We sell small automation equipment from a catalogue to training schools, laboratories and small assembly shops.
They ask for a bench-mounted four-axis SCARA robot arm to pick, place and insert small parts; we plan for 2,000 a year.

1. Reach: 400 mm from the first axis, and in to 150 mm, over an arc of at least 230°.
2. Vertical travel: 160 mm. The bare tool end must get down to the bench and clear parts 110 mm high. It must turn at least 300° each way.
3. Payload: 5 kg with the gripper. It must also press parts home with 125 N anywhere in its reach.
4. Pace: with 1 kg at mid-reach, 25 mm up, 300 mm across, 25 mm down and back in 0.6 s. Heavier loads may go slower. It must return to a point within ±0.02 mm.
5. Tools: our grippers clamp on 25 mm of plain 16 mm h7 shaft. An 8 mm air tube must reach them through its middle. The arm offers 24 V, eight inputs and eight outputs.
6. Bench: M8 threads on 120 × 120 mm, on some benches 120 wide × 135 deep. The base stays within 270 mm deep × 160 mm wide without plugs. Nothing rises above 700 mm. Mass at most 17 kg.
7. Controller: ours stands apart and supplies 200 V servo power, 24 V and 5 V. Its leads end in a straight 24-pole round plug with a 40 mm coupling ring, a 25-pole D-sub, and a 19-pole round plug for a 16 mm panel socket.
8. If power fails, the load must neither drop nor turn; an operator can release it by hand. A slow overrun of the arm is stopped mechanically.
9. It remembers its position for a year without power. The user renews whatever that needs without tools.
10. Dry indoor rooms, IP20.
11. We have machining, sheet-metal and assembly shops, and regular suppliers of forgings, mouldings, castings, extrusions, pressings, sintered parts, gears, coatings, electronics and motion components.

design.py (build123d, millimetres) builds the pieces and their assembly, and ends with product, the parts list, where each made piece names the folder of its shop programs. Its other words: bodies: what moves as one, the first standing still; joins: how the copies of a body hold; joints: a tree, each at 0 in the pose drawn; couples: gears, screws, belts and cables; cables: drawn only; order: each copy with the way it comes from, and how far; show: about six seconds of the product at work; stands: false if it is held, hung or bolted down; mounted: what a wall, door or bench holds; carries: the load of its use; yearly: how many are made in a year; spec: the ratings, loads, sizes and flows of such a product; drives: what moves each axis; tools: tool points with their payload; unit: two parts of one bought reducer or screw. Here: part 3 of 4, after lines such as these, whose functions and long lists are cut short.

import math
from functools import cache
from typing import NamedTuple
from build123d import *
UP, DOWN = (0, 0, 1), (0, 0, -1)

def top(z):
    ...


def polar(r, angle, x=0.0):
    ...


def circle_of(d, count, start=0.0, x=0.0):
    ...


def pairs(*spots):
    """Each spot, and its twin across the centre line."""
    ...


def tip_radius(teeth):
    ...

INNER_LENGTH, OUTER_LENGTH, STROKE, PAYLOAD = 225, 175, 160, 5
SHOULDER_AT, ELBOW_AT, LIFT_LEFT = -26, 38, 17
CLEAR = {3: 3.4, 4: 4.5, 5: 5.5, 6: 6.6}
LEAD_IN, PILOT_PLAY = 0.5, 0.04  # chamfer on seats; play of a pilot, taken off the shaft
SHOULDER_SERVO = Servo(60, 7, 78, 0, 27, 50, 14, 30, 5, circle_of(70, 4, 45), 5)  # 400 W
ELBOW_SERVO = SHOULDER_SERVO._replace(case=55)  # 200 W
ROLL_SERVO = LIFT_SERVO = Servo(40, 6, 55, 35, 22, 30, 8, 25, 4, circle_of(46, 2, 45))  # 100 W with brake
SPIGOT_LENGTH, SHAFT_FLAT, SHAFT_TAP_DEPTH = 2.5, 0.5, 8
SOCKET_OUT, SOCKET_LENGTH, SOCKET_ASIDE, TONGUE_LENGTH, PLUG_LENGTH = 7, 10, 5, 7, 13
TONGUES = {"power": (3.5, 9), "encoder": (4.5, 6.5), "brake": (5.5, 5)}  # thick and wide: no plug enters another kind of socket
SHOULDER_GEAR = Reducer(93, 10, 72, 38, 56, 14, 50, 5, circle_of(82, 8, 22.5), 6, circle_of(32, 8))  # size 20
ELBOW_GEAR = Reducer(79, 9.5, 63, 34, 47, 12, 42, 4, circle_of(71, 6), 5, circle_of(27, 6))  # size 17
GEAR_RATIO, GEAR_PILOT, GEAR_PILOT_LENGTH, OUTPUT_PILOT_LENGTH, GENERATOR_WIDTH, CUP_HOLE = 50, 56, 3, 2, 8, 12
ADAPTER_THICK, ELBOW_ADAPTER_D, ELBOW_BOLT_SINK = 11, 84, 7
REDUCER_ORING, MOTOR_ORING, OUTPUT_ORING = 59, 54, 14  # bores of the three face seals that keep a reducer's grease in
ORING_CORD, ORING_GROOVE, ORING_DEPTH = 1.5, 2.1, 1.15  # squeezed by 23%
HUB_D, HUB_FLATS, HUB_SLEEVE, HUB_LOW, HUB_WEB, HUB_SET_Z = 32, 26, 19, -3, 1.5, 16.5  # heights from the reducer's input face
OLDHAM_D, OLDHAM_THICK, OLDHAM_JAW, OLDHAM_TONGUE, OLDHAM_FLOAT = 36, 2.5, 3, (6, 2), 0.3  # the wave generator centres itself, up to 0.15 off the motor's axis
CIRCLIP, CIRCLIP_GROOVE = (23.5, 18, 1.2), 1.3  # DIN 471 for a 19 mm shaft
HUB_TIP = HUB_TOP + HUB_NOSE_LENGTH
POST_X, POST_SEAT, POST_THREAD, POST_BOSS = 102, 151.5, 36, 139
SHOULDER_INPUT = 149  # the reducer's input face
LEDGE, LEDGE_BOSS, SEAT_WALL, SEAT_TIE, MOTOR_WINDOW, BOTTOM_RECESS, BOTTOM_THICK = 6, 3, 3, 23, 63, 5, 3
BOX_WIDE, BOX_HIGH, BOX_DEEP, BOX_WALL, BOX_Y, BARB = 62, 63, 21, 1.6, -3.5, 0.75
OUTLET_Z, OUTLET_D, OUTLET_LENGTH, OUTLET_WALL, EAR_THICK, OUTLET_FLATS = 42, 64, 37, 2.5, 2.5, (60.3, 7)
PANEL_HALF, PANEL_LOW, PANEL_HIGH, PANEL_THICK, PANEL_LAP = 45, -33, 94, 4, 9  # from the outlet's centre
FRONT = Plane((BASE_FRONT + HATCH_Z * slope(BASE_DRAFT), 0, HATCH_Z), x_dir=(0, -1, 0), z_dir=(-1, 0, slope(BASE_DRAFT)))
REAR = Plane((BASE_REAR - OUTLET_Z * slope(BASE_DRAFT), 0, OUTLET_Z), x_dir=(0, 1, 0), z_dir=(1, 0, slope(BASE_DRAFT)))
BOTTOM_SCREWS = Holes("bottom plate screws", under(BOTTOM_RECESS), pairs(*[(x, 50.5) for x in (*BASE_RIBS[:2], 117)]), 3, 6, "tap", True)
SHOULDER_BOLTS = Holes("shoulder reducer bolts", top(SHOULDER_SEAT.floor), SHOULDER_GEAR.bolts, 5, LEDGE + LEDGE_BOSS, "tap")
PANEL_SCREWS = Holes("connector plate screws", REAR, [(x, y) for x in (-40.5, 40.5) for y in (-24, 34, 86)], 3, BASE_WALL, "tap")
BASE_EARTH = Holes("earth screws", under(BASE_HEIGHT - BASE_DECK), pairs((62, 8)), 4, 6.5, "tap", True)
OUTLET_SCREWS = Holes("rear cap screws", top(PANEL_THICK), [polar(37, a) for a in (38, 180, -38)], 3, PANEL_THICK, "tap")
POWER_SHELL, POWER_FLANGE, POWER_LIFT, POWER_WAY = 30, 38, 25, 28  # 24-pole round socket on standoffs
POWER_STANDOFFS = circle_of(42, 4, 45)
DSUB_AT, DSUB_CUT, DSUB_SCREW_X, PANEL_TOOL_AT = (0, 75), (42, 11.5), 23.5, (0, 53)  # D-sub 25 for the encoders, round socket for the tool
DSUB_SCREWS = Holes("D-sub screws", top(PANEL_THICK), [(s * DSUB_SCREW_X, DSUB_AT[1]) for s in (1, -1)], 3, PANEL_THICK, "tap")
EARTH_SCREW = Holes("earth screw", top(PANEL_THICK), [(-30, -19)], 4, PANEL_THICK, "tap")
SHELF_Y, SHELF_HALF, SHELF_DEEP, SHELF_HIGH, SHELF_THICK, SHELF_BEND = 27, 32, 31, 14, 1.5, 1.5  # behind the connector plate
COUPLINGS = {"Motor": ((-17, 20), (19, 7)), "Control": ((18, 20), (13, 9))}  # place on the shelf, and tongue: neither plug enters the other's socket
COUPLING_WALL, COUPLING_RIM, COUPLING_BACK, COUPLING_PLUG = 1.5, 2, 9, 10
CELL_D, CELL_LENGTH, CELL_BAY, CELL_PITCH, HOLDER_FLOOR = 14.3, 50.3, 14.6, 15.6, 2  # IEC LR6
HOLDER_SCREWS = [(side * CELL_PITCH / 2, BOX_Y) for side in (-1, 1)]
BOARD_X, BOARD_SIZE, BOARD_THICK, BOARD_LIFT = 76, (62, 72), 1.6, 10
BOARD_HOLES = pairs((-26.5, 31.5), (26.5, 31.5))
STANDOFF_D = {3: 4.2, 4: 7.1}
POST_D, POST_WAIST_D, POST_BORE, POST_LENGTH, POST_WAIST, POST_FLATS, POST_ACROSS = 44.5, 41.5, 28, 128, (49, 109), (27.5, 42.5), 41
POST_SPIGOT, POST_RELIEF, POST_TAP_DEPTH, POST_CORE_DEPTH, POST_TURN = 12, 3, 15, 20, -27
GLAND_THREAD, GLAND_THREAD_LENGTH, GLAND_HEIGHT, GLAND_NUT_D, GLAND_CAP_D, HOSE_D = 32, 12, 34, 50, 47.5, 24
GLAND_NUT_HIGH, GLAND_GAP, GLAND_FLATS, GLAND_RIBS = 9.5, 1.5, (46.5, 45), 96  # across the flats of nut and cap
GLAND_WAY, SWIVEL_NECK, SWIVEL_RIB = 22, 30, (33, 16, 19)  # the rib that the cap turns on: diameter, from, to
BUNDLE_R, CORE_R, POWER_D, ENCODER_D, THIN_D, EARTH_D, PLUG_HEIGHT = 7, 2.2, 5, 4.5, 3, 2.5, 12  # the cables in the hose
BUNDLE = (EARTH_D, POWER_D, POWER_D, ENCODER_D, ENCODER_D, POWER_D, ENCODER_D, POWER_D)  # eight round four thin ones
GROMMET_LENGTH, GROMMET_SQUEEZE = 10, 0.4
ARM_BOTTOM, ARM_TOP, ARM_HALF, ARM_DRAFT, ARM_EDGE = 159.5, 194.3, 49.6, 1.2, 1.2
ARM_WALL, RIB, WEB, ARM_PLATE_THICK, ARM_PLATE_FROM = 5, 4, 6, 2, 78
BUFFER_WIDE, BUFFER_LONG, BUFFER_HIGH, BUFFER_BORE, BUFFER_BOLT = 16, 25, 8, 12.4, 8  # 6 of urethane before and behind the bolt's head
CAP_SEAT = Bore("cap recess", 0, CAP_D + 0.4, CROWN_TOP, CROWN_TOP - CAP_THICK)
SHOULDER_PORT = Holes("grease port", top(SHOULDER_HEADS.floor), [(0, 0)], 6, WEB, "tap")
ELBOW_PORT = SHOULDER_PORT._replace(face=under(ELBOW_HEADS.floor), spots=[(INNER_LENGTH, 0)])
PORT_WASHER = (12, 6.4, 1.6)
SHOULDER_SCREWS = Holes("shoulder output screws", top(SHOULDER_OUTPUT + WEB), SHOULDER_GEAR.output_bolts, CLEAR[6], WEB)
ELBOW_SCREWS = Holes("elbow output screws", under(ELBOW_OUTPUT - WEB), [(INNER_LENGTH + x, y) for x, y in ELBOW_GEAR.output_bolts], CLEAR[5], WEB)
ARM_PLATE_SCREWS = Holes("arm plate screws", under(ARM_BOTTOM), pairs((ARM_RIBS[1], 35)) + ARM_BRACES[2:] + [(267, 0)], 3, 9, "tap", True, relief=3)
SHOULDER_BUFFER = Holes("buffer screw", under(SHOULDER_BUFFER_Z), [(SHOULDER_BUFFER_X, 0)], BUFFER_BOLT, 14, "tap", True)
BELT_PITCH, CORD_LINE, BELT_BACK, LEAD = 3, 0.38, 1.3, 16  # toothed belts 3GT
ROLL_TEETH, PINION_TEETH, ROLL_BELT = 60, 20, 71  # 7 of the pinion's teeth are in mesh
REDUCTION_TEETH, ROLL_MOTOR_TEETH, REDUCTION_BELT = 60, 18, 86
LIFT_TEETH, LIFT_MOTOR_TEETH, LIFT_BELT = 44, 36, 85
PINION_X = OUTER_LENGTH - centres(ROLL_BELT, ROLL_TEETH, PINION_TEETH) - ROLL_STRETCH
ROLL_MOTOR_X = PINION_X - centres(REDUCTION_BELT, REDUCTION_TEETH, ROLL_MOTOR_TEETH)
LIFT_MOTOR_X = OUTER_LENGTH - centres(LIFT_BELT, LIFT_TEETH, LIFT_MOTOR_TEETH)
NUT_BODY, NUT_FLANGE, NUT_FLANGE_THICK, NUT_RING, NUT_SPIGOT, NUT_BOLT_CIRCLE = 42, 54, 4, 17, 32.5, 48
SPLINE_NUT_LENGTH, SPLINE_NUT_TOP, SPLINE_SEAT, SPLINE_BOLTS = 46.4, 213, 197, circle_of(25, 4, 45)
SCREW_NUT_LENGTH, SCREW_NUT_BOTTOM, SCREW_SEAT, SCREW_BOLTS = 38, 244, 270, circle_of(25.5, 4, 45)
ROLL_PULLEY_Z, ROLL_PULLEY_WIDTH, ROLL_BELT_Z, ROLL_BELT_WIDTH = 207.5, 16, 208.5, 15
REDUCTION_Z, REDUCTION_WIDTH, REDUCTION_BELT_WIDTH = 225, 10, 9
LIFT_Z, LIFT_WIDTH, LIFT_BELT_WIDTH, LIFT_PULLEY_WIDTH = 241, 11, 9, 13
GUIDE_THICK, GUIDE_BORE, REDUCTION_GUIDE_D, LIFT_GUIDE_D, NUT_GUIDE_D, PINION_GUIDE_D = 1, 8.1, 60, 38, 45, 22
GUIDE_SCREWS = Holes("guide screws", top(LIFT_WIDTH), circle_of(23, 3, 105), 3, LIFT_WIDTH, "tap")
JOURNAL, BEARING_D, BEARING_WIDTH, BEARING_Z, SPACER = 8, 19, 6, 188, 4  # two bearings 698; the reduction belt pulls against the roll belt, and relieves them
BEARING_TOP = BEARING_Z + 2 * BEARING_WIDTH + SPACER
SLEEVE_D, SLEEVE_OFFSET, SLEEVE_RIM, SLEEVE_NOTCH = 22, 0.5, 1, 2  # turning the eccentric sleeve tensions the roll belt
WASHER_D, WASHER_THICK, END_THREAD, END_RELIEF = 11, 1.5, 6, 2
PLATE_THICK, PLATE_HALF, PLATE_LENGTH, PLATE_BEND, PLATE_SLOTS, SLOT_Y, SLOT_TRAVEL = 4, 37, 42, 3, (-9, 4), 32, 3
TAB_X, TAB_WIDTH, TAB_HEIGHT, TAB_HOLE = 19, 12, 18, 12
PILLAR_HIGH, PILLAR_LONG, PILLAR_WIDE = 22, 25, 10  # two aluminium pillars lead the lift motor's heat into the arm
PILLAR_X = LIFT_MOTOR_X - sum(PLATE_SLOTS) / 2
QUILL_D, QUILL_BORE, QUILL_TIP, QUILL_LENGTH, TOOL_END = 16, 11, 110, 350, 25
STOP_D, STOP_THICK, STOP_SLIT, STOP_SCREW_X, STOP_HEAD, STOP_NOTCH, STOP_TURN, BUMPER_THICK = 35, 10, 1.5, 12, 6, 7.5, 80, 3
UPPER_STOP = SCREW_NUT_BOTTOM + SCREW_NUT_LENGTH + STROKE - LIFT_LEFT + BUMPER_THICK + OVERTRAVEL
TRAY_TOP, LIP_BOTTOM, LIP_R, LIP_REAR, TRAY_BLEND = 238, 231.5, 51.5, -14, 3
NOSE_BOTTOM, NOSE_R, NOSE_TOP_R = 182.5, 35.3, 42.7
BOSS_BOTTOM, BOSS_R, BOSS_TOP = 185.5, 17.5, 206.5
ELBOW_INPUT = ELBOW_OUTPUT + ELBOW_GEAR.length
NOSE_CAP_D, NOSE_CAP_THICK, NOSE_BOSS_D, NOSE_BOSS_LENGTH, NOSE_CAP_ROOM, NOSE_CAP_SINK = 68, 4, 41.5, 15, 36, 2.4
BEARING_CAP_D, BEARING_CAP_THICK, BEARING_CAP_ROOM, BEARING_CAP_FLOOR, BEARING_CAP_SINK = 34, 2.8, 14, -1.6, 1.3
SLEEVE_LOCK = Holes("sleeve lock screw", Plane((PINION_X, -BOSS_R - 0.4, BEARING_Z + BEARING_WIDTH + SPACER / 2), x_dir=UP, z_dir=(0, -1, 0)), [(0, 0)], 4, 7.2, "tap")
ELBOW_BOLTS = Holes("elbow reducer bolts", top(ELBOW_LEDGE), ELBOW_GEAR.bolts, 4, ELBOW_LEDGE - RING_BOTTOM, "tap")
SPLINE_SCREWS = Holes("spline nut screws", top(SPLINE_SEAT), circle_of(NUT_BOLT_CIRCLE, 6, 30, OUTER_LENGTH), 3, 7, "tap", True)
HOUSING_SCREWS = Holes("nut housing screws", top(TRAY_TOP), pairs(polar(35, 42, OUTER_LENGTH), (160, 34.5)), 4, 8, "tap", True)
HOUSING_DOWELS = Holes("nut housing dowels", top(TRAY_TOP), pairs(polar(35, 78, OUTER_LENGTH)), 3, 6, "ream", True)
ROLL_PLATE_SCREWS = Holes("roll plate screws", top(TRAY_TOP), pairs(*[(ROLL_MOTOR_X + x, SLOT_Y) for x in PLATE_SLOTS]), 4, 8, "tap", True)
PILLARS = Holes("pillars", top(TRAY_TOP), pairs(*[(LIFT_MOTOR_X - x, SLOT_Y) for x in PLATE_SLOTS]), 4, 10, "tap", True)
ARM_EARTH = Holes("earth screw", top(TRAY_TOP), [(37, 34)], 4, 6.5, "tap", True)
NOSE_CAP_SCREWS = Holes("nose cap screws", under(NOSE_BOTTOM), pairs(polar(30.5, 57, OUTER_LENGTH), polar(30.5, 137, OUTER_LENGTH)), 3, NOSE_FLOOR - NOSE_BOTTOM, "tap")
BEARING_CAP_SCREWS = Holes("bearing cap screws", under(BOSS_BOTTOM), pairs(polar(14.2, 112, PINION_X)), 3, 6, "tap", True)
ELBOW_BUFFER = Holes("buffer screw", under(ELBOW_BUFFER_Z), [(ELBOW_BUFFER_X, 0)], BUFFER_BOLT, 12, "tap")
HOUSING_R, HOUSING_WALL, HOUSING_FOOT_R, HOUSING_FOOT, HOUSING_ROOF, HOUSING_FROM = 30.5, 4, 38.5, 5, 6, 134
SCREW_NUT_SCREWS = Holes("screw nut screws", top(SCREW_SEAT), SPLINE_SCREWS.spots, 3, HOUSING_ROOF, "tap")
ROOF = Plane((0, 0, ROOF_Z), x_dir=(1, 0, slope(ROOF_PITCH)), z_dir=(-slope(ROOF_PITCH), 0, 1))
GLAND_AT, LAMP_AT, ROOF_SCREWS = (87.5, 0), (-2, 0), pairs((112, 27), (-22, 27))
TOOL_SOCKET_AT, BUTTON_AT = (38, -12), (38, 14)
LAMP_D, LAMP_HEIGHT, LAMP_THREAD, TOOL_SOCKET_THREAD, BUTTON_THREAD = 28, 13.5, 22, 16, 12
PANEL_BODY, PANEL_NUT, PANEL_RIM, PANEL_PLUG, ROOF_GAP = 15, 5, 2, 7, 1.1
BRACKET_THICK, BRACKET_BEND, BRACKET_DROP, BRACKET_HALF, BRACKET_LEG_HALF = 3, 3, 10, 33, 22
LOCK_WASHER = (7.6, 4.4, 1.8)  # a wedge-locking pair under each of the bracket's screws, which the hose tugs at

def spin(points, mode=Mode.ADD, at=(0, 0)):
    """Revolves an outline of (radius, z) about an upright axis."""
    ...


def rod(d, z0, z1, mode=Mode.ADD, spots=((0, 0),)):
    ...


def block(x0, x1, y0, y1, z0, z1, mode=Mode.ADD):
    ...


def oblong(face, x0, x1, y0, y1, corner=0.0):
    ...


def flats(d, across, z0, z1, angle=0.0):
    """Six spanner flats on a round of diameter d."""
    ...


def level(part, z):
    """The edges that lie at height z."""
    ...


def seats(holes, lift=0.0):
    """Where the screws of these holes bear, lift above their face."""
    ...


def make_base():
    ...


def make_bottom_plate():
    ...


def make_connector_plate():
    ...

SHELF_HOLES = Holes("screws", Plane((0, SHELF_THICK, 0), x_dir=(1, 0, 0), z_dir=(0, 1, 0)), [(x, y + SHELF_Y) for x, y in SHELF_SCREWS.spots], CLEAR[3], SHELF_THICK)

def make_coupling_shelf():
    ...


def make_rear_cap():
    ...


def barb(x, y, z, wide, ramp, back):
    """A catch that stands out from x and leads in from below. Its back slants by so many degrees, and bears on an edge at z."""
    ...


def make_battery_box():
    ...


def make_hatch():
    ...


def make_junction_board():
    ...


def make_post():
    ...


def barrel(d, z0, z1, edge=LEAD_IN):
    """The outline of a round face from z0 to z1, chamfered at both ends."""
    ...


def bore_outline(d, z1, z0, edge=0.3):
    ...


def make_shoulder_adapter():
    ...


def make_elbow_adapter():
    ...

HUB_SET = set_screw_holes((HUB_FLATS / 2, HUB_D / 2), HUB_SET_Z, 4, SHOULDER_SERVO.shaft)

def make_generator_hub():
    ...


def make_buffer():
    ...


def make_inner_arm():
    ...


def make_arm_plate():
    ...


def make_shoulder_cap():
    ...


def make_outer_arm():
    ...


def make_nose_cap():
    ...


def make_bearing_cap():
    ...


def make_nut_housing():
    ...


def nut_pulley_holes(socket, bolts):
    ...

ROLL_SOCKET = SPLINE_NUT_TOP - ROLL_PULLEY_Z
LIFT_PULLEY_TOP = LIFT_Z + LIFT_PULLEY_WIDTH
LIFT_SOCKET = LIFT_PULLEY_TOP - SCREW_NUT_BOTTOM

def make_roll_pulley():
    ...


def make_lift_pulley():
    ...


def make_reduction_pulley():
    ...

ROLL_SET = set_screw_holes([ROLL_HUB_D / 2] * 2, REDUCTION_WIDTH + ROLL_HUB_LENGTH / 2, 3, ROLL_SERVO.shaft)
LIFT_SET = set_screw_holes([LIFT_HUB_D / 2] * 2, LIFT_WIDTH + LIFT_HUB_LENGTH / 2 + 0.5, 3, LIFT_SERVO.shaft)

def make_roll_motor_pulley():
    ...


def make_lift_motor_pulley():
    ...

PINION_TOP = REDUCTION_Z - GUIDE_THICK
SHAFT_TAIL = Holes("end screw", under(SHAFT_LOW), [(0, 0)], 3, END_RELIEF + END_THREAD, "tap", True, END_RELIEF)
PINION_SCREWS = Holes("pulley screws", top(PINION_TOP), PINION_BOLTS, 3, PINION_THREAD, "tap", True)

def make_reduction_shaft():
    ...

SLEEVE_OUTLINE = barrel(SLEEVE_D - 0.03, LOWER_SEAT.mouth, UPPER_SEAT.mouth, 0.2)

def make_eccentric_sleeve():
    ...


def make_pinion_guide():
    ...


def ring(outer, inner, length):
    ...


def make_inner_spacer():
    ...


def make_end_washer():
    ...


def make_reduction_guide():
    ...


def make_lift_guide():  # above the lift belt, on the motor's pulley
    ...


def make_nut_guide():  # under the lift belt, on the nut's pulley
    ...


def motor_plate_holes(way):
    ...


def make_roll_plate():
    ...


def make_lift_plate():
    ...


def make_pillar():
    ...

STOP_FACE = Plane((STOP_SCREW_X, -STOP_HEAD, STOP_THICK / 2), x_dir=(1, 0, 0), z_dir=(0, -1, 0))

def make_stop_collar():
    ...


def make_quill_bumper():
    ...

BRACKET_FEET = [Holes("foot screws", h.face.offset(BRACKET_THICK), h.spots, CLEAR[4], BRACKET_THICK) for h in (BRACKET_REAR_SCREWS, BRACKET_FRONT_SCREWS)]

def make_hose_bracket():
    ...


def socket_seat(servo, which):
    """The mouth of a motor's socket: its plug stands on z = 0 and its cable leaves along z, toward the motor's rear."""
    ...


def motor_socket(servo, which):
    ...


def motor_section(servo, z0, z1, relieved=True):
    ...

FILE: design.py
def motor_inside(servo):
    """Outside of the stator, of the magnets and of the bearings, and the bearings' width."""
    return 0.8 * servo.side, 0.46 * servo.side, 2.2 * servo.shaft, 0.12 * servo.side


def motor_case(servo):
    stator, _, bearing, width = motor_inside(servo)
    with BuildPart() as case:
        motor_section(servo, -servo.flange, 0, relieved=False)
        motor_section(servo, -servo.case, -servo.flange)
        rod(servo.spigot - PILOT_PLAY, 0, SPIGOT_LENGTH)
        rod(stator, 2 + width - servo.case, -2 - width, Mode.SUBTRACT)
        rod(bearing, 2 - servo.case, -2, Mode.SUBTRACT)
        rod(servo.shaft + 0.1, -servo.case, SPIGOT_LENGTH, Mode.SUBTRACT)
        rod(CLEAR[servo.bolt], -servo.flange, 0, Mode.SUBTRACT, servo.bolts)
        motor_socket(servo, "power")
    return case.part


def motor_stator(servo):
    stator, magnets, _, width = motor_inside(servo)
    with BuildPart() as winding:
        rod(stator, 3 + width - servo.case, -3 - width)
        rod(magnets + 0.8, -servo.case, 0, Mode.SUBTRACT)
    return winding.part


def motor_bearing(servo):
    _, _, bearing, width = motor_inside(servo)
    return ring(bearing, servo.shaft + 0.04, width)


def motor_bearing_seats(servo):
    return [Pos(0, 0, -2 - motor_inside(servo)[3]), Pos(0, 0, 2 - servo.case)]


def motor_rotor(servo):
    _, magnets, _, width = motor_inside(servo)
    tail, flat = -servo.case - servo.brake - 8, servo.shaft / 2 - SHAFT_FLAT
    with BuildPart() as rotor:
        spin([(0, tail), *barrel(servo.shaft - 0.02, tail, servo.shaft_length), (0, servo.shaft_length)])
        rod(servo.shaft + 3, 2.05 + width - servo.case, -2.05 - width)
        rod(magnets, 7 + width - servo.case, -7 - width)
        rod(servo.side / 2, tail, tail + 1.5)  # code disc
        if servo.brake:
            rod(0.7 * servo.side, -servo.case - 11, -servo.case - 8)  # brake disc
        if servo.end_thread:
            rod(servo.end_thread, servo.shaft_length - SHAFT_TAP_DEPTH, servo.shaft_length, Mode.SUBTRACT)
        block(flat, servo.shaft, -servo.shaft, servo.shaft, SPIGOT_LENGTH + 1, servo.shaft_length, Mode.SUBTRACT)
        block(-servo.shaft, servo.shaft, flat, servo.shaft, SPIGOT_LENGTH + 1, servo.shaft_length, Mode.SUBTRACT)
    return rotor.part


def motor_brake(servo):
    with BuildPart() as brake:
        motor_section(servo, -servo.case - servo.brake, -servo.case)
        rod(servo.shaft + 1, -servo.case - servo.brake, -servo.case, Mode.SUBTRACT)
        rod(0.7 * servo.side + 1, -servo.case - 11.2, -servo.case - 7.8, Mode.SUBTRACT)
        motor_socket(servo, "brake")
    return brake.part


def motor_encoder(servo):
    front = -servo.case - servo.brake
    with BuildPart() as encoder:
        motor_section(servo, front - servo.encoder, front)
        chamfer(level(encoder, front - servo.encoder), 1)
        rod(servo.side / 2 + 3, front - 10, front, Mode.SUBTRACT)
        motor_socket(servo, "encoder")
    return encoder.part


@cache
def motor_plug(which):
    thick, wide = TONGUES[which]
    with BuildPart() as plug:
        Box(thick + 0.04, wide + 0.04, TONGUE_LENGTH, align=(Align.CENTER, Align.CENTER, Align.MAX))
        Box(SOCKET_OUT - 0.5, wide + 2, PLUG_LENGTH - 4, align=(Align.CENTER, Align.CENTER, Align.MIN))
        rod(6, 0, PLUG_LENGTH)
    return plug.part


# ================================================================ bought: strain wave reducers, z from the input face
def raceway(gear, play=0.0):
    r, z, size = gear.output / 2 + 1.5, gear.length - 8.8, 2.5 + play
    return [(r - size, z), (r, z - size), (r + size, z), (r, z + size)]


def circular_spline(gear):
    with BuildPart() as part:
        spin([(gear.cup / 2 + 0.1, -GEAR_PILOT_LENGTH), *barrel(GEAR_PILOT - PILOT_PLAY, -GEAR_PILOT_LENGTH, 1, 0.3)[:2], ((GEAR_PILOT - PILOT_PLAY) / 2, 0),
              *barrel(gear.flange - PILOT_PLAY, 0, gear.thick), (gear.cup / 2 + 0.1, gear.thick)])
        rod(CLEAR[gear.bolt], 0, gear.thick, Mode.SUBTRACT, gear.bolts)
    return part.part


def output_bearing(gear):
    """The outer ring of the crossed roller bearing, with its rollers."""
    race, end = gear.output / 2 + 1.6, gear.length - 3
    with BuildPart() as part:
        spin([(race, gear.thick), ((gear.body - PILOT_PLAY) / 2, gear.thick), *barrel(gear.body - PILOT_PLAY, gear.thick, end)[2:], (race + 2, end), (race + 2, end - 2.5), (race, end - 2.5)])
        spin(raceway(gear))
    return part.part


def output_seal(gear):
    return ring(gear.output + 7.2, gear.output + 0.04, 2.5)


def output_flange(gear):
    low, race, pilot = gear.length - gear.output_thick, gear.output / 2 + 1.5, (gear.output - PILOT_PLAY) / 2
    with BuildPart() as part:
        spin([(CUP_HOLE / 2, low), (race, low), (race, gear.length - 5.7), (pilot, gear.length - 5.7), (pilot, gear.length - 0.3), (pilot - 0.3, gear.length), (CUP_HOLE / 2, gear.length)])
        spin(raceway(gear, 0.05), Mode.SUBTRACT)
        rod(gear.output_bolt, low + 1, gear.length, Mode.SUBTRACT, gear.output_bolts)
    return part.part


def flexspline(gear):
    floor, hole, r = gear.length - gear.output_thick, CUP_HOLE / 2, gear.cup / 2
    with BuildPart() as part:
        spin([(hole, floor), (r, floor), (r, -0.5), (r - 0.6, -0.5), (r - 0.6, floor - 1), (hole, floor - 1)])
    return part.part


def wave_generator(gear):
    wide, deep = OLDHAM_TONGUE
    with BuildPart() as part:
        spin([*barrel(gear.cup - 1.3, 0, GENERATOR_WIDTH), *bore_outline(HUB_SLEEVE + OLDHAM_FLOAT, GENERATOR_WIDTH, 0)])
        block(-OLDHAM_D / 2 - 1, OLDHAM_D / 2 + 1, -wide / 2, wide / 2, GENERATOR_WIDTH - deep, GENERATOR_WIDTH, Mode.SUBTRACT)
    return part.part


def make_oldham_insert():
    """Its tongues slide along x in the wave generator, its jaws along y on the hub's flats."""
    (wide, deep), face = OLDHAM_TONGUE, GENERATOR_WIDTH + OLDHAM_THICK
    with BuildPart() as insert:
        rod(OLDHAM_D, GENERATOR_WIDTH + 0.1 - deep, face + OLDHAM_JAW)
        rod(HUB_SLEEVE + OLDHAM_FLOAT, 0, face, Mode.SUBTRACT)
        block(-HUB_FLATS / 2 - 0.01, HUB_FLATS / 2 + 0.01, -OLDHAM_D, OLDHAM_D, face, face + OLDHAM_JAW, Mode.SUBTRACT)
        for side in (1, -1):
            block(-OLDHAM_D, OLDHAM_D, side * (wide / 2 - 0.01), side * OLDHAM_D, 0, GENERATOR_WIDTH, Mode.SUBTRACT)
    return insert.part


def make_circlip():
    with BuildPart() as clip:
        add(ring(*CIRCLIP))
        block(0, CIRCLIP[0], -1, 1, 0, CIRCLIP[2], Mode.SUBTRACT)
    return clip.part


# ================================================================ bought: ball screw spline and belts
def spline_tracks(r, z0, z1, mode):
    rod(2 * r, z0, z1, mode, [(s * (QUILL_D / 2 + 0.7), 0) for s in (1, -1)])


def make_quill():
    with BuildPart() as quill:  # tool end: 16 h7; the helical ball track is left out
        spin([*barrel(QUILL_D, 0, QUILL_LENGTH), *bore_outline(QUILL_BORE, QUILL_LENGTH, 0)])
        spline_tracks(1.5, TOOL_END, QUILL_LENGTH, Mode.SUBTRACT)
    return quill.part


def make_nut_bearing():  # the outer ring of each nut's own bearing; z = 0 is its seat
    low = NUT_FLANGE_THICK - NUT_RING
    with BuildPart() as part:
        spin([(NUT_SPIGOT / 2 + 0.05, low), *barrel(NUT_BODY - PILOT_PLAY, low, 1)[:2], ((NUT_BODY - PILOT_PLAY) / 2, 0), *barrel(NUT_FLANGE, 0, NUT_FLANGE_THICK, 0.3), (NUT_SPIGOT / 2 + 0.05, NUT_FLANGE_THICK)])
        rod(NUT_SPIGOT + 4.6, -9.05, -0.95, Mode.SUBTRACT)
        rod(CLEAR[3], 0, NUT_FLANGE_THICK, Mode.SUBTRACT, circle_of(NUT_BOLT_CIRCLE, 6, 30))
    return part.part


def ball_nut(z0, z1, bolts, bolt_end, tracks):
    with BuildPart() as nut:
        spin([*barrel(NUT_SPIGOT - 0.02, z0, z1), *bore_outline(QUILL_D + 0.06, z1, z0)])
        spin([(10, -9), (NUT_SPIGOT / 2 + 2.25, -9), (NUT_SPIGOT / 2 + 2.25, -1), (10, -1)])
        rod(3, bolt_end - 7, bolt_end + 7, Mode.SUBTRACT, bolts)
        if tracks:
            spline_tracks(1.47, z0 + 3, z1 - 3, Mode.ADD)
    return nut.part


def make_spline_nut():
    end = SPLINE_NUT_TOP - SPLINE_SEAT
    return ball_nut(end - SPLINE_NUT_LENGTH, end, SPLINE_BOLTS, end, True)


def make_screw_nut():
    end = SCREW_NUT_BOTTOM - SCREW_SEAT
    return ball_nut(end, end + SCREW_NUT_LENGTH, SCREW_BOLTS, end, False)


def belt(big, small, distance, width):  # its back, without the teeth
    lean = math.degrees(math.asin((tip_radius(big) - tip_radius(small)) / distance))
    with BuildPart() as loop:
        for rise, mode in ((BELT_BACK, Mode.ADD), (0.02, Mode.SUBTRACT)):
            a, b = tip_radius(big) + rise, tip_radius(small) + rise
            with BuildSketch():
                with BuildLine():
                    front = ThreePointArc(polar(a, 90 + lean), (a, 0), polar(a, -90 - lean))
                    rear = ThreePointArc(polar(b, -90 - lean, -distance), (-distance - b, 0), polar(b, 90 + lean, -distance))
                    Line(front @ 1, rear @ 0)
                    Line(rear @ 1, front @ 0)
                make_face()
            extrude(amount=width, dir=UP, mode=mode)
    return loop.part


# ================================================================ bought: electrics
def make_hose_fitting():
    nut, way, neck, (rib, low, high) = GLAND_NUT_D / 2, GLAND_WAY / 2, SWIVEL_NECK / 2, SWIVEL_RIB
    with BuildPart() as fitting:  # M32 x 1.5
        spin([(way, -GLAND_THREAD_LENGTH), (GLAND_THREAD / 2 - 1, -GLAND_THREAD_LENGTH), (GLAND_THREAD / 2, 1 - GLAND_THREAD_LENGTH), (GLAND_THREAD / 2, 0), (nut - 1, 0), (nut, 1),
              (nut, GLAND_NUT_HIGH - 2), (nut - 2, GLAND_NUT_HIGH), (neck, GLAND_NUT_HIGH), (neck, low), (rib / 2, low), (rib / 2, high), (way, high)])
        flats(GLAND_NUT_D, GLAND_FLATS[0], 4, GLAND_NUT_HIGH)
    return fitting.part


def make_hose_swivel():
    """The fitting's cap: it grips the hose, and turns with it."""
    cap, mouth, foot, play, (rib, low, high) = GLAND_CAP_D / 2, HOSE_D / 2 + 0.2, GLAND_NUT_HIGH + GLAND_GAP, 0.05, SWIVEL_RIB
    neck, groove = SWIVEL_NECK / 2 + play, rib / 2 + play
    with BuildPart() as swivel:
        spin([(neck, foot), (cap - 0.5, foot), (cap, foot + 0.5), (cap, GLAND_HEIGHT - 3), (cap - 1, GLAND_HEIGHT - 1), (cap - 3, GLAND_HEIGHT), (mouth, GLAND_HEIGHT),
              (mouth, high + play), (groove, high + play), (groove, low - play), (neck, low - play)])
        flats(GLAND_CAP_D, GLAND_FLATS[1], GLAND_HEIGHT - 8, GLAND_HEIGHT)
        rod(3, foot + 2, GLAND_HEIGHT, Mode.SUBTRACT, circle_of(GLAND_CAP_D + 2.8, GLAND_RIBS))  # fine grip ribs, 0.1 deep
    return swivel.part


def lay(slot, r):
    """Where a cable lies in the bundle."""
    return polar(r, (slot + 0.5) * 360 / len(BUNDLE))


def grommet(seat):  # its slits are left out
    with BuildPart() as bush:
        spin([(0, 0), *barrel(seat + GROMMET_SQUEEZE, 0, GROMMET_LENGTH), (0, GROMMET_LENGTH)])
        for slot, d in enumerate(BUNDLE):
            rod(d, 0, GROMMET_LENGTH, Mode.SUBTRACT, [lay(slot, BUNDLE_R)])
        rod(THIN_D, 0, GROMMET_LENGTH, Mode.SUBTRACT, [lay(slot, CORE_R) for slot in range(1, len(BUNDLE), 2)])
    return bush.part


def panel_tongue(thread, z, grow=0.0, mode=Mode.ADD):
    """The round tongue of a panel part's plug, keyed by a flat."""
    with BuildSketch(top(z)) as tongue:
        Circle(thread / 2 - 2.5 + grow)
        split(bisect_by=Plane.YZ.offset(thread / 2 - 3.5 + grow), keep=Keep.BOTTOM)
    extrude(tongue.sketch, TONGUE_LENGTH, dir=UP, mode=mode)


def panel_body(thread):
    rod(thread, -9, 0)
    rod(thread - 1.5, -PANEL_BODY, 0)
    panel_tongue(thread, -PANEL_BODY, mode=Mode.SUBTRACT)


def panel_plug(thread):
    with BuildPart() as plug:
        rod(thread - 1.5, -PANEL_BODY - PANEL_PLUG, -PANEL_BODY)
        panel_tongue(thread, -PANEL_BODY, 0.02)
    return plug.part


def coupling_socket(tongue):  # z = 0 is the shelf's top
    x, y = (size / 2 + COUPLING_WALL for size in tongue)
    with BuildPart() as socket:
        block(-x, x, -y, y, -COUPLING_BACK, 0)
        block(-x - 1.5, x + 1.5, -y - 1, y + 1, 0, COUPLING_RIM)
        for side in (1, -1):  # panel latches
            barb(side * x, 0, -SHELF_THICK, 5, 3, 10)
        extrude(oblong(top(COUPLING_RIM), -tongue[0] / 2, tongue[0] / 2, -tongue[1] / 2, tongue[1] / 2), -TONGUE_LENGTH, mode=Mode.SUBTRACT)
    return socket.part


def coupling_plug(tongue):
    x, y = (size / 2 + 0.02 for size in tongue)
    with BuildPart() as plug:
        block(-x, x, -y, y, COUPLING_RIM - TONGUE_LENGTH, COUPLING_RIM)
        block(-x - 1, x + 1, -y - 1, y + 1, COUPLING_RIM, COUPLING_RIM + COUPLING_PLUG)
    return plug.part


def make_lamp():
    r, roof = LAMP_D / 2, BRACKET_DROP  # it stands on the hose bracket; its lens begins at the cover's roof
    tip = roof + LAMP_HEIGHT
    with BuildPart() as lamp:
        with BuildSketch(Plane.XZ):
            with BuildLine():
                Polyline((0, tip), (0, 0), (r, 0), (r, roof + 3), (r - 2, tip - 3))
                TangentArc((0, tip), (r - 2, tip - 3), tangent=(1, 0))
            make_face()
        revolve(axis=Axis.Z)
        panel_body(LAMP_THREAD)
    return lamp.part


def flush_fitting(thread, recess):  # it stands on the hose bracket and ends flush with the cover's roof
    with BuildPart() as fitting:
        spin([(0, 0), *barrel(thread + 2 * PANEL_RIM, 0, BRACKET_DROP), (0, BRACKET_DROP)])
        panel_body(thread)
        rod(thread - 3, 2, BRACKET_DROP, Mode.SUBTRACT)
        rod(thread - 4, 2, BRACKET_DROP - recess)
    return fitting.part


def panel_nut(thread):
    with BuildPart() as nut:
        with BuildSketch():
            RegularPolygon(thread / 2 + 2.5, 8, major_radius=False)
            Circle(thread / 2, mode=Mode.SUBTRACT)
        extrude(amount=-PANEL_NUT)
    return nut.part


def make_power_socket():
    with BuildPart() as socket:
        extrude(oblong(Plane.XY, -POWER_FLANGE / 2, POWER_FLANGE / 2, -POWER_FLANGE / 2, POWER_FLANGE / 2, 4), 3)
        rod(POWER_SHELL, -10, 18)
        rod(POWER_SHELL - 4, 6, 18, Mode.SUBTRACT)
        rod(1.6, 6, 14, spots=circle_of(20, 15) + circle_of(11, 8) + [(0, 0)])
        block(-1, 1, POWER_SHELL / 2 - 3.2, POWER_SHELL / 2 - 1, 6, 18)  # key
        rod(CLEAR[3], 0, 3, Mode.SUBTRACT, POWER_STANDOFFS)
    return socket.part


def make_dsub_socket():
    with BuildPart() as socket:
        extrude(oblong(Plane.XY, -26.5, 26.5, -6.3, 6.3, 1), 1)
        extrude(oblong(Plane.XY, -20.5, 20.5, -5.3, 5.3, 2), -7)
        with BuildSketch():
            shell = Trapezoid(39, 8, 80)
            fillet(shell.vertices(), 2)
        extrude(amount=7)
        rod(1.1, 2, 7, Mode.SUBTRACT, [(2.77 * (k - 6), -1.4) for k in range(13)] + [(2.77 * (k - 5.5), 1.4) for k in range(12)])
        rod(3.1, 0, 1, Mode.SUBTRACT, [(s * DSUB_SCREW_X, 0) for s in (1, -1)])
    return socket.part


def make_jack_screw():  # it holds a D-sub socket, and takes the plug's locking screw
    with BuildPart() as screw:
        with BuildSketch():
            RegularPolygon(2.5, 6, major_radius=False)
        extrude(amount=5.5)
        spin([*shank(3, 5), (0, 0)])
        rod(2.8, 1.5, 5.5, Mode.SUBTRACT)
    return screw.part


def make_earth_lug():
    with BuildPart() as lug:
        add(ring(8, 4.3, 0.8))
        block(3, 9, -2, 2, 0, 0.8)
        block(7, 14, -2, 2, 0, 4)
    return lug.part


def make_cell_holder():
    with BuildPart() as holder:
        extrude(oblong(Plane.XY, -24.3, 24.3, -28.5, 28.5, 1.5), HOLDER_FLOOR + 12)
        for k in (-1, 0, 1):
            with Locations((k * CELL_PITCH, 0, HOLDER_FLOOR + CELL_BAY / 2)):
                Cylinder(CELL_BAY / 2, CELL_LENGTH, rotation=(90, 0, 0), mode=Mode.SUBTRACT)
                Box(CELL_D - 0.8, CELL_LENGTH, CELL_BAY, align=(Align.CENTER, Align.CENTER, Align.MIN), mode=Mode.SUBTRACT)  # the cell snaps in past these lips
        rod(5, HOLDER_FLOOR, 20, Mode.SUBTRACT, [(x, 0) for x, _ in HOLDER_SCREWS])
        rod(2.4, 0, HOLDER_FLOOR, Mode.SUBTRACT, [(x, 0) for x, _ in HOLDER_SCREWS])
    return holder.part


def make_cell():
    with BuildPart() as cell:
        can = CELL_LENGTH - 1.2
        spin([(0, 0), *barrel(CELL_D, 0, can, 0.4), (2.55, can), (2.55, CELL_LENGTH), (0, CELL_LENGTH)])
    return cell.part


# ================================================================ bought: standard parts
def shank(d, length):
    return [(0, -length), (0.38 * d, -length), (d / 2, 0.12 * d - length), (d / 2, 0)]


def hex_socket(across, z, depth):
    with BuildSketch(top(z)) as socket:
        RegularPolygon(across / 2, 6, major_radius=False)
    extrude(socket.sketch, -depth, mode=Mode.SUBTRACT)


@cache
def cap_screw(d, length):
    r = {3: 5.5, 4: 7, 5: 8.5, 6: 10, 8: 13}[d] / 2
    with BuildPart() as screw:
        spin([*shank(d, length), (r, 0), (r, 0.9 * d), (r - 0.09 * d, d), (0, d)])
        hex_socket({3: 2.5, 4: 3, 5: 4, 6: 5, 8: 6}[d], d, 0.55 * d)
    return screw.part


@cache
def button_screw(d, length):
    with BuildPart() as screw:
        spin([*shank(d, length), (0.95 * d, 0), (0.95 * d, 0.08 * d), (0.86 * d, 0.22 * d), (0.66 * d, 0.42 * d), (0.39 * d, 0.55 * d), (0, 0.55 * d)])
        hex_socket({3: 2, 4: 2.5, 5: 3}[d], 0.55 * d, 0.33 * d)
    return screw.part


@cache
def pan_screw(d, length, head, height):
    with BuildPart() as screw:
        spin([*shank(d, length), (head / 2, 0), (head / 2, 0.45 * height), (0.43 * head, 0.78 * height), (0.29 * head, height), (0, height)])
        for turn in (0, 90):
            with Locations((0, 0, height)):
                Box(0.5 * head, 0.12 * head, 1.1 * height, rotation=(0, 0, turn), mode=Mode.SUBTRACT)
    return screw.part


@cache
def set_screw(d, length):
    with BuildPart() as screw:
        spin([*shank(d, length), (0, 0)])
        hex_socket(d / 2, 0, 0.39 * length)
    return screw.part


def make_lock_nut():
    with BuildPart() as nut:
        with BuildSketch():
            RegularPolygon(2.75, 6, major_radius=False)
            Circle(1.5, mode=Mode.SUBTRACT)
        extrude(amount=2.4)
    return nut.part


def make_dowel():
    with BuildPart() as pin:
        spin([(0, 0), *barrel(3, 0, 10, 0.3), (0, 10)])
    return pin.part


def o_ring(size):
    with BuildPart() as seal:
        Torus((size + ORING_CORD) / 2, ORING_CORD / 2)
    return seal.part


# ================================================================ places
FLIP = Rot(180, 0, 0)
INNER = Rot(0, 0, 180 + SHOULDER_AT)
OUTER = INNER * Pos(INNER_LENGTH, 0, 0) * Rot(0, 0, ELBOW_AT)
QUILL, SLEEVE = OUTER * Pos(OUTER_LENGTH, 0, 0), OUTER * Pos(PINION_X, 0, 0)
PINION = SLEEVE * Pos(0, SLEEVE_OFFSET, 0)  # the eccentric stands at the middle of its travel
SHOULDER_DRIVE, SHOULDER_OUT = Pos(0, 0, SHOULDER_INPUT), INNER * Pos(0, 0, SHOULDER_INPUT)
ELBOW_DRIVE, ELBOW_OUT = OUTER * Pos(0, 0, ELBOW_INPUT) * FLIP, INNER * Pos(INNER_LENGTH, 0, ELBOW_INPUT) * FLIP
SHOULDER_MOTOR, ELBOW_MOTOR = (drive * Pos(0, 0, -ADAPTER_THICK) for drive in (SHOULDER_DRIVE, ELBOW_DRIVE))
ROLL_PLATE, LIFT_PLATE = OUTER * Pos(ROLL_MOTOR_X, 0, TRAY_TOP), OUTER * Pos(LIFT_MOTOR_X, 0, TRAY_TOP + PILLAR_HIGH)
ROLL_MOTOR = ROLL_PLATE * Pos(0, 0, PLATE_THICK) * Rot(0, 0, -90) * FLIP
LIFT_MOTOR = LIFT_PLATE * Pos(0, 0, PLATE_THICK) * Rot(0, 0, 90) * FLIP
ROLL_MOTOR_PULLEY = ROLL_MOTOR * Pos(0, 0, TRAY_TOP + PLATE_THICK - REDUCTION_Z - REDUCTION_WIDTH)
LIFT_MOTOR_PULLEY = OUTER * Pos(LIFT_MOTOR_X, 0, LIFT_Z)
ROLL_PULLEY, LIFT_PULLEY = QUILL * Pos(0, 0, ROLL_PULLEY_Z), QUILL * Pos(0, 0, LIFT_PULLEY_TOP) * FLIP
STOPS = [QUILL * Pos(0, 0, z) * Rot(0, 0, STOP_TURN) for z in (QUILL_TIP + TOOL_END, UPPER_STOP)]
BUFFERS = [INNER * seats(SHOULDER_BUFFER)[0], OUTER * seats(ELBOW_BUFFER)[0]]
TENSION = [plate * seats(motor_plate_holes(way)[1])[0] for plate, way in ((ROLL_PLATE, 1), (LIFT_PLATE, -1))]
PORTS = [INNER * seats(port)[0] for port in (SHOULDER_PORT, ELBOW_PORT)]
TENSION_LENGTH, TENSION_TIP = 16, PILLAR_X - PILLAR_LONG / 2  # each bears on the back of a pillar
TENSION_OUT = [TENSION_LENGTH - (TENSION_TIP - x) for x in (ROLL_MOTOR_X + TAB_X, LIFT_MOTOR_X - TAB_X - PLATE_THICK)]
PANEL, HATCH, BOTTOM = REAR.location, FRONT.location, Pos(0, 0, BOTTOM_RECESS - BOTTOM_THICK)
HOLDER = HATCH * Pos(0, BOX_Y, BOX_WALL - BOX_DEEP)
BOARD = BOTTOM * Pos(BOARD_X, 0, BOARD_LIFT)
SHELF = PANEL * Pos(0, SHELF_Y, 0) * Rot(-90, 0, 0)
COUPLED = {name: SHELF * Pos(*at, SHELF_THICK) for name, (at, _) in COUPLINGS.items()}
EARTHS = [PANEL * Pos(*EARTH_SCREW.spots[0]) * FLIP * Rot(0, 0, -90), *[seat * Rot(0, 0, turn) for seat, turn in zip(seats(BASE_EARTH), (90, -90))], OUTER * seats(ARM_EARTH)[0] * Rot(0, 0, 180)]

POST_TOP, ROOF_TOP = Pos(POST_X, 0, POST_SEAT + POST_LENGTH), OUTER * ROOF.location
DECK = ROOF_TOP * Pos(0, 0, -BRACKET_DROP)
HOSE_END = ROOF_TOP * Pos(*GLAND_AT)
SPAN = Pos(POST_X, 0, 0) * Rot(0, 0, math.degrees(math.atan2(HOSE_END.position.Y, HOSE_END.position.X - POST_X)))
FITTINGS = [POST_TOP * Rot(0, 0, POST_TURN + 30), HOSE_END]
LAMP, BUTTON = DECK * Pos(*LAMP_AT), DECK * Pos(*BUTTON_AT)
TOOL_SOCKETS = [DECK * Pos(*TOOL_SOCKET_AT), PANEL * Pos(*PANEL_TOOL_AT, PANEL_THICK)]
MOTORS = {"Shoulder": (SHOULDER_MOTOR, SHOULDER_SERVO), "Elbow": (ELBOW_MOTOR, ELBOW_SERVO), "Roll": (ROLL_MOTOR, ROLL_SERVO), "Lift": (LIFT_MOTOR, LIFT_SERVO)}
PLUGS = {which: {name: place * socket_seat(servo, which) for name, (place, servo) in MOTORS.items() if servo.brake or which != "brake"} for which in TONGUES}
PLUG_NAMES = {"power": "Motor plug", "encoder": "Encoder plug", "brake": "Brake plug"}


def on(frame, spots, z=0.0):
    return [frame * Pos(x, y, z) for x, y in spots]


def copies(shape, frame, holes, lift=0.0):
    return [frame * seat * shape for seat in seats(holes, lift)]


def set_screws(frame, tables, shaft, length):
    """Each stands with its point on a flat of the shaft."""
    return [copies(set_screw(h.d, length), frame, h, shaft / 2 - SHAFT_FLAT + length - math.hypot(h.face.origin.X, h.face.origin.Y))[0] for h in tables]


def belt_between(big, small, z, width):
    """big and small: the frame and the teeth of each pulley. z: the belt's lower edge."""
    reach = small[0].position - big[0].position
    turn = math.degrees(math.atan2(-reach.Y, -reach.X))
    return Pos(big[0].position.X, big[0].position.Y, z) * Rot(0, 0, turn) * belt(big[1], small[1], math.hypot(reach.X, reach.Y), width)


def motor_screws(name, length):
    place, servo = MOTORS[name]
    return [seat * FLIP * cap_screw(servo.bolt, length) for seat in on(place, servo.bolts, -servo.flange)]


if __name__ == "__main__":
    washer, pillar, buffer, lug, hub = ring(9, 4.3, 0.8), make_pillar(), make_buffer(), make_earth_lug(), make_generator_hub()
    bearing_seats = [PINION * Pos(0, 0, z) for z in (BEARING_Z, BEARING_TOP - BEARING_WIDTH)]
    assembly = Compound(children=[
        Pos() * make_base(),  # Base-1
        BOTTOM * make_bottom_plate(),  # Bottom plate-1
        *copies(button_screw(3, 8), Pos(), BOTTOM_SCREWS, BOTTOM_THICK),  # Bottom screw
        *[p * ring(STANDOFF_D[3], 3, BOARD_LIFT) for p in on(BOTTOM * Pos(BOARD_X, 0), BOARD_HOLES)],  # Board standoff
        BOARD * make_junction_board(),  # Junction board-1
        *[p * button_screw(3, 6) for p in on(BOARD, BOARD_HOLES, BOARD_THICK)],  # Board screw
        HATCH * make_battery_box(),  # Battery box-1
        HATCH * make_hatch(),  # Hatch-1
        HOLDER * make_cell_holder(),  # Cell holder-1
        *[HOLDER * Pos(x, 0, HOLDER_FLOOR) * pan_screw(2.2, 6.5, 4.2, 1.8) for x, _ in HOLDER_SCREWS],  # Holder screw
        *[HOLDER * Pos(k * CELL_PITCH, 0, HOLDER_FLOOR + CELL_D / 2) * Rot(90 if k else -90, 0, 0) * Pos(0, 0, -CELL_LENGTH / 2) * make_cell() for k in (-1, 0, 1)],  # Cell
        PANEL * make_connector_plate(),  # Connector plate-1
        *copies(button_screw(3, 8), Pos(), PANEL_SCREWS, PANEL_THICK),  # Connector plate screw
        *[p * ring(STANDOFF_D[3], 3, POWER_LIFT) for p in on(PANEL, POWER_STANDOFFS)],  # Socket standoff
        PANEL * Pos(0, 0, POWER_LIFT) * make_power_socket(),  # Power socket-1
        *[p * button_screw(3, 8) for p in on(PANEL, POWER_STANDOFFS, POWER_LIFT + 3)],  # Socket screw
        PANEL * Pos(*DSUB_AT, PANEL_THICK) * make_dsub_socket(),  # Signal socket-1
        *copies(make_jack_screw(), PANEL, DSUB_SCREWS, 1),  # Jack screw
        SHELF * make_coupling_shelf(),  # Coupling shelf-1
        *copies(button_screw(3, 5), SHELF, SHELF_HOLES),  # Shelf screw
        COUPLED["Motor"] * coupling_socket(COUPLINGS["Motor"][1]),  # Motor coupling-1
        COUPLED["Motor"] * coupling_plug(COUPLINGS["Motor"][1]),  # Motor coupling plug-1
        COUPLED["Control"] * coupling_socket(COUPLINGS["Control"][1]),  # Control coupling-1
        COUPLED["Control"] * coupling_plug(COUPLINGS["Control"][1]),  # Control coupling plug-1
        *[p * lug for p in EARTHS],  # Earth lug
        EARTHS[0] * Pos(0, 0, 0.8) * button_screw(4, 5),  # Plate earth screw-1
        *[p * Pos(0, 0, 0.8) * button_screw(4, 6) for p in EARTHS[1:]],  # Earth screw
        PANEL * Pos(0, 0, PANEL_THICK) * make_rear_cap(),  # Rear cap-1
        *copies(button_screw(3, 6), PANEL, OUTLET_SCREWS, EAR_THICK),  # Rear cap screw
        Pos(POST_X, 0, POST_SEAT) * Rot(0, 0, POST_TURN) * make_post(),  # Post-1
        *[p * make_hose_fitting() for p in FITTINGS],  # Hose fitting
        *[p * make_hose_swivel() for p in FITTINGS],  # Hose swivel
        SPAN * Pos(0, 0, POST_SEAT - POST_SPIGOT + 1) * grommet(POST_BORE),  # Post grommet-1
        HOSE_END * Pos(0, 0, -1) * Rot(0, 180, 0) * grommet(GLAND_WAY),  # Fitting grommet-1

        SHOULDER_MOTOR * make_shoulder_adapter(),  # Shoulder adapter-1
        *[p * Pos(0, 0, -ORING_DEPTH / 2) * o_ring(REDUCER_ORING) for p in (SHOULDER_DRIVE, ELBOW_DRIVE)],  # Reducer O-ring
        *[p * Pos(0, 0, ORING_DEPTH / 2) * o_ring(MOTOR_ORING) for p in (SHOULDER_MOTOR, ELBOW_MOTOR)],  # Motor O-ring
        SHOULDER_DRIVE * circular_spline(SHOULDER_GEAR),  # Shoulder circular spline-1
        SHOULDER_DRIVE * output_bearing(SHOULDER_GEAR),  # Shoulder crossed roller bearing-1
        SHOULDER_DRIVE * Pos(0, 0, SHOULDER_GEAR.length - 5.5) * output_seal(SHOULDER_GEAR),  # Shoulder lip seal-1
        SHOULDER_OUT * flexspline(SHOULDER_GEAR),  # Shoulder flexspline-1
        SHOULDER_OUT * output_flange(SHOULDER_GEAR),  # Shoulder output flange-1
        SHOULDER_DRIVE * wave_generator(SHOULDER_GEAR),  # Shoulder wave generator-1
        *copies(cap_screw(5, 30), Pos(), SHOULDER_BOLTS, ADAPTER_THICK + SHOULDER_GEAR.thick),  # Shoulder reducer bolt
        SHOULDER_DRIVE * make_oldham_insert(),  # Shoulder Oldham insert-1
        SHOULDER_DRIVE * hub,  # Generator hub-1
        SHOULDER_DRIVE * Pos(0, 0, -CIRCLIP[2]) * make_circlip(),  # Circlip-1
        SHOULDER_DRIVE * Pos(0, 0, HUB_TIP) * button_screw(5, 12),  # Hub end screw-1
        *set_screws(SHOULDER_DRIVE, HUB_SET, SHOULDER_SERVO.shaft, 6),  # Hub set screw
        SHOULDER_MOTOR * motor_case(SHOULDER_SERVO),  # Shoulder motor-1
        SHOULDER_MOTOR * motor_stator(SHOULDER_SERVO),  # Shoulder stator-1
        SHOULDER_MOTOR * motor_rotor(SHOULDER_SERVO),  # Shoulder rotor-1
        *[SHOULDER_MOTOR * p * motor_bearing(SHOULDER_SERVO) for p in motor_bearing_seats(SHOULDER_SERVO)],  # Shoulder rotor bearing
        SHOULDER_MOTOR * motor_encoder(SHOULDER_SERVO),  # Shoulder encoder-1
        *motor_screws("Shoulder", 16),  # Large motor screw

        INNER * make_inner_arm(),  # Inner arm-1
        *[p * Pos(0, 0, ORING_DEPTH / 2 - WEB) * o_ring(OUTPUT_ORING) for p in PORTS],  # Output O-ring
        *[p * ring(*PORT_WASHER) for p in PORTS],  # Port washer
        *[p * Pos(0, 0, PORT_WASHER[2]) * cap_screw(6, 8) for p in PORTS],  # Port screw
        *copies(cap_screw(6, 16), INNER, SHOULDER_SCREWS),  # Shoulder output screw
        INNER * Pos(0, 0, CAP_SEAT.floor) * make_shoulder_cap(),  # Shoulder cap-1
        *copies(cap_screw(5, 16), INNER, ELBOW_SCREWS),  # Elbow output screw
        INNER * Pos(0, 0, ARM_BOTTOM - ARM_PLATE_THICK) * make_arm_plate(),  # Arm plate-1
        *copies(button_screw(3, 10), INNER, ARM_PLATE_SCREWS, ARM_PLATE_THICK),  # Arm plate screw
        *[p * cap_screw(BUFFER_BOLT, 12) for p in BUFFERS],  # Buffer screw
        *[p * buffer for p in BUFFERS],  # Buffer

        OUTER * make_outer_arm(),  # Outer arm-1
        ELBOW_MOTOR * make_elbow_adapter(),  # Elbow adapter-1
        ELBOW_DRIVE * circular_spline(ELBOW_GEAR),  # Elbow circular spline-1
        ELBOW_DRIVE * output_bearing(ELBOW_GEAR),  # Elbow crossed roller bearing-1
        ELBOW_DRIVE * Pos(0, 0, ELBOW_GEAR.length - 5.5) * output_seal(ELBOW_GEAR),  # Elbow lip seal-1
        ELBOW_OUT * flexspline(ELBOW_GEAR),  # Elbow flexspline-1
        ELBOW_OUT * output_flange(ELBOW_GEAR),  # Elbow output flange-1
        ELBOW_DRIVE * wave_generator(ELBOW_GEAR),  # Elbow wave generator-1
        *copies(cap_screw(4, 20), OUTER, ELBOW_BOLTS, ELBOW_GEAR.thick + ADAPTER_THICK - ELBOW_BOLT_SINK),  # Elbow reducer bolt
        ELBOW_DRIVE * make_oldham_insert(),  # Elbow Oldham insert-1
        ELBOW_DRIVE * hub,  # Generator hub-2
        ELBOW_DRIVE * Pos(0, 0, -CIRCLIP[2]) * make_circlip(),  # Circlip-2
        ELBOW_DRIVE * Pos(0, 0, HUB_TIP) * button_screw(5, 12),  # Hub end screw-2
        *set_screws(ELBOW_DRIVE, HUB_SET, ELBOW_SERVO.shaft, 6),  # Hub set screw
        ELBOW_MOTOR * motor_case(ELBOW_SERVO),  # Elbow motor-1
        ELBOW_MOTOR * motor_stator(ELBOW_SERVO),  # Elbow stator-1
        ELBOW_MOTOR * motor_rotor(ELBOW_SERVO),  # Elbow rotor-1
        *[ELBOW_MOTOR * p * motor_bearing(ELBOW_SERVO) for p in motor_bearing_seats(ELBOW_SERVO)],  # Elbow rotor bearing
        ELBOW_MOTOR * motor_encoder(ELBOW_SERVO),  # Elbow encoder-1
        *motor_screws("Elbow", 16),  # Large motor screw

        SLEEVE * Rot(0, 0, 90) * make_eccentric_sleeve(),  # Eccentric sleeve-1
        SLEEVE * Pos(0, -SLEEVE_OUTLINE[1][0] - 6, SLEEVE_LOCK.face.origin.Z) * Rot(90, 0, 0) * set_screw(4, 6),  # Sleeve lock screw-1
        *[p * ring(BEARING_D, 12, BEARING_WIDTH) for p in bearing_seats],  # Bearing outer ring
        *[p * ring(11.5, JOURNAL, BEARING_WIDTH) for p in bearing_seats],  # Bearing inner ring
        PINION * Pos(0, 0, BEARING_Z + BEARING_WIDTH) * make_inner_spacer(),  # Inner spacer-1
        PINION * make_reduction_shaft(),  # Reduction shaft-1
        PINION * Pos(0, 0, BEARING_TOP) * make_pinion_guide(),  # Pinion guide-1
        PINION * Pos(0, 0, REDUCTION_Z) * make_reduction_pulley(),  # Reduction pulley-1
        *[PINION * Pos(0, 0, z) * make_reduction_guide() for z in (PINION_TOP, REDUCTION_Z + REDUCTION_WIDTH)],  # Reduction guide
        *copies(cap_screw(3, 16), PINION, PINION_SCREWS, REDUCTION_WIDTH + 2 * GUIDE_THICK),  # Reduction pulley screw
        *copies(make_end_washer(), PINION, SHAFT_TAIL, 0.3),  # End washer
        *copies(button_screw(3, 8), PINION, SHAFT_TAIL, 0.3 + WASHER_THICK),  # End screw
        SLEEVE * Pos(0, 0, BOSS_BOTTOM) * make_bearing_cap(),  # Bearing cap-1
        *copies(pan_screw(3, 6, 5.6, 2.4), OUTER, BEARING_CAP_SCREWS, BEARING_CAP_THICK - BEARING_CAP_SINK),  # Bearing cap screw
        *[QUILL * Pos(0, 0, z) * make_nut_bearing() for z in (SPLINE_SEAT, SCREW_SEAT)],  # Nut bearing
        *[c for holes in (SPLINE_SCREWS, SCREW_NUT_SCREWS) for c in copies(cap_screw(3, 10), OUTER, holes, NUT_FLANGE_THICK)],  # Nut screw
        QUILL * Pos(0, 0, SPLINE_SEAT) * make_spline_nut(),  # Spline nut-1
        QUILL * Pos(0, 0, SCREW_SEAT) * make_screw_nut(),  # Screw nut-1
        ROLL_PULLEY * make_roll_pulley(),  # Roll pulley-1
        LIFT_PULLEY * make_lift_pulley(),  # Lift pulley-1
        *copies(cap_screw(3, 8), ROLL_PULLEY, nut_pulley_holes(ROLL_SOCKET, SPLINE_BOLTS)),  # Pulley screw
        LIFT_PULLEY * Pos(0, 0, LIFT_PULLEY_WIDTH) * make_nut_guide(),  # Nut guide-1
        *copies(cap_screw(3, 10), LIFT_PULLEY, nut_pulley_holes(LIFT_SOCKET, SCREW_BOLTS), GUIDE_THICK),  # Nut guide screw
        belt_between((QUILL, ROLL_TEETH), (PINION, PINION_TEETH), ROLL_BELT_Z, ROLL_BELT_WIDTH),  # Roll belt-1
        belt_between((PINION, REDUCTION_TEETH), (ROLL_MOTOR, ROLL_MOTOR_TEETH), REDUCTION_Z + (REDUCTION_WIDTH - REDUCTION_BELT_WIDTH) / 2, REDUCTION_BELT_WIDTH),  # Reduction belt-1
        belt_between((QUILL, LIFT_TEETH), (LIFT_MOTOR, LIFT_MOTOR_TEETH), LIFT_Z + (LIFT_WIDTH - LIFT_BELT_WIDTH) / 2, LIFT_BELT_WIDTH),  # Lift belt-1
        OUTER * make_nut_housing(),  # Nut housing-1
        *copies(make_dowel(), OUTER, HOUSING_DOWELS, -HOUSING_DOWELS.depth),  # Dowel
        *copies(cap_screw(4, 12), OUTER, HOUSING_SCREWS, HOUSING_FOOT),  # Housing screw
        QUILL * Pos(0, 0, NOSE_BOTTOM) * make_nose_cap(),  # Nose cap-1
        *copies(pan_screw(3, 6, 5.6, 2.4), OUTER, NOSE_CAP_SCREWS, NOSE_CAP_THICK - NOSE_CAP_SINK),  # Nose cap screw
        QUILL * Pos(0, 0, QUILL_TIP) * make_quill(),  # Quill-1
        *[p * make_stop_collar() for p in STOPS],  # Stop collar
        *[p * STOP_FACE.location * cap_screw(4, 16) for p in STOPS],  # Collar screw
        QUILL * Pos(0, 0, UPPER_STOP - BUMPER_THICK) * make_quill_bumper(),  # Quill bumper-1

        ROLL_PLATE * make_roll_plate(),  # Roll plate-1
        ROLL_MOTOR * motor_case(ROLL_SERVO),  # Roll motor-1
        ROLL_MOTOR * motor_stator(ROLL_SERVO),  # Roll stator-1
        ROLL_MOTOR * motor_rotor(ROLL_SERVO),  # Roll rotor-1
        *[ROLL_MOTOR * p * motor_bearing(ROLL_SERVO) for p in motor_bearing_seats(ROLL_SERVO)],  # Roll rotor bearing
        ROLL_MOTOR * motor_brake(ROLL_SERVO),  # Roll brake-1
        ROLL_MOTOR * motor_encoder(ROLL_SERVO),  # Roll encoder-1
        ROLL_MOTOR_PULLEY * make_roll_motor_pulley(),  # Roll motor pulley-1
        *set_screws(ROLL_MOTOR_PULLEY, ROLL_SET, ROLL_SERVO.shaft, 4),  # Pulley set screw
        *[p * pillar for p in on(OUTER, pairs((PILLAR_X, SLOT_Y)), TRAY_TOP)],  # Pillar
        LIFT_PLATE * make_lift_plate(),  # Lift plate-1
        LIFT_MOTOR * motor_case(LIFT_SERVO),  # Lift motor-1
        LIFT_MOTOR * motor_stator(LIFT_SERVO),  # Lift stator-1
        LIFT_MOTOR * motor_rotor(LIFT_SERVO),  # Lift rotor-1
        *[LIFT_MOTOR * p * motor_bearing(LIFT_SERVO) for p in motor_bearing_seats(LIFT_SERVO)],  # Lift rotor bearing
        LIFT_MOTOR * motor_brake(LIFT_SERVO),  # Lift brake-1
        LIFT_MOTOR * motor_encoder(LIFT_SERVO),  # Lift encoder-1
        LIFT_MOTOR_PULLEY * make_lift_motor_pulley(),  # Lift motor pulley-1
        *set_screws(LIFT_MOTOR_PULLEY, LIFT_SET, LIFT_SERVO.shaft, 4),  # Pulley set screw
        LIFT_MOTOR_PULLEY * Pos(0, 0, LIFT_WIDTH) * make_lift_guide(),  # Lift guide-1
        *copies(button_screw(3, 5), LIFT_MOTOR_PULLEY, GUIDE_SCREWS, GUIDE_THICK),  # Guide screw
        *motor_screws("Roll", 10) + motor_screws("Lift", 10),  # Small motor screw
        *copies(washer, OUTER, ROLL_PLATE_SCREWS, PLATE_THICK) + copies(washer, OUTER, PILLARS, PILLAR_HIGH + PLATE_THICK),  # Plate washer
        *copies(cap_screw(4, 10), OUTER, ROLL_PLATE_SCREWS, PLATE_THICK + 0.8),  # Plate screw
        *copies(cap_screw(4, 35), OUTER, PILLARS, PILLAR_HIGH + PLATE_THICK + 0.8),  # Pillar screw
        *[p * Pos(0, 0, out) * cap_screw(3, TENSION_LENGTH) for p, out in zip(TENSION, TENSION_OUT)],  # Tension screw
        *[p * Pos(0, 0, -PLATE_THICK) * FLIP * make_lock_nut() for p in TENSION],  # Lock nut
        *[p * motor_plug("power") for p in PLUGS["power"].values()],  # Motor plug
        *[p * motor_plug("encoder") for p in PLUGS["encoder"].values()],  # Encoder plug
        *[p * motor_plug("brake") for p in PLUGS["brake"].values()],  # Brake plug

        OUTER * make_hose_bracket(),  # Hose bracket-1
        *[c for holes in BRACKET_FEET for c in copies(ring(*LOCK_WASHER), OUTER, holes)],  # Bracket lock washer
        *[c for holes in BRACKET_FEET for c in copies(cap_screw(4, 10), OUTER, holes, LOCK_WASHER[2])],  # Bracket screw
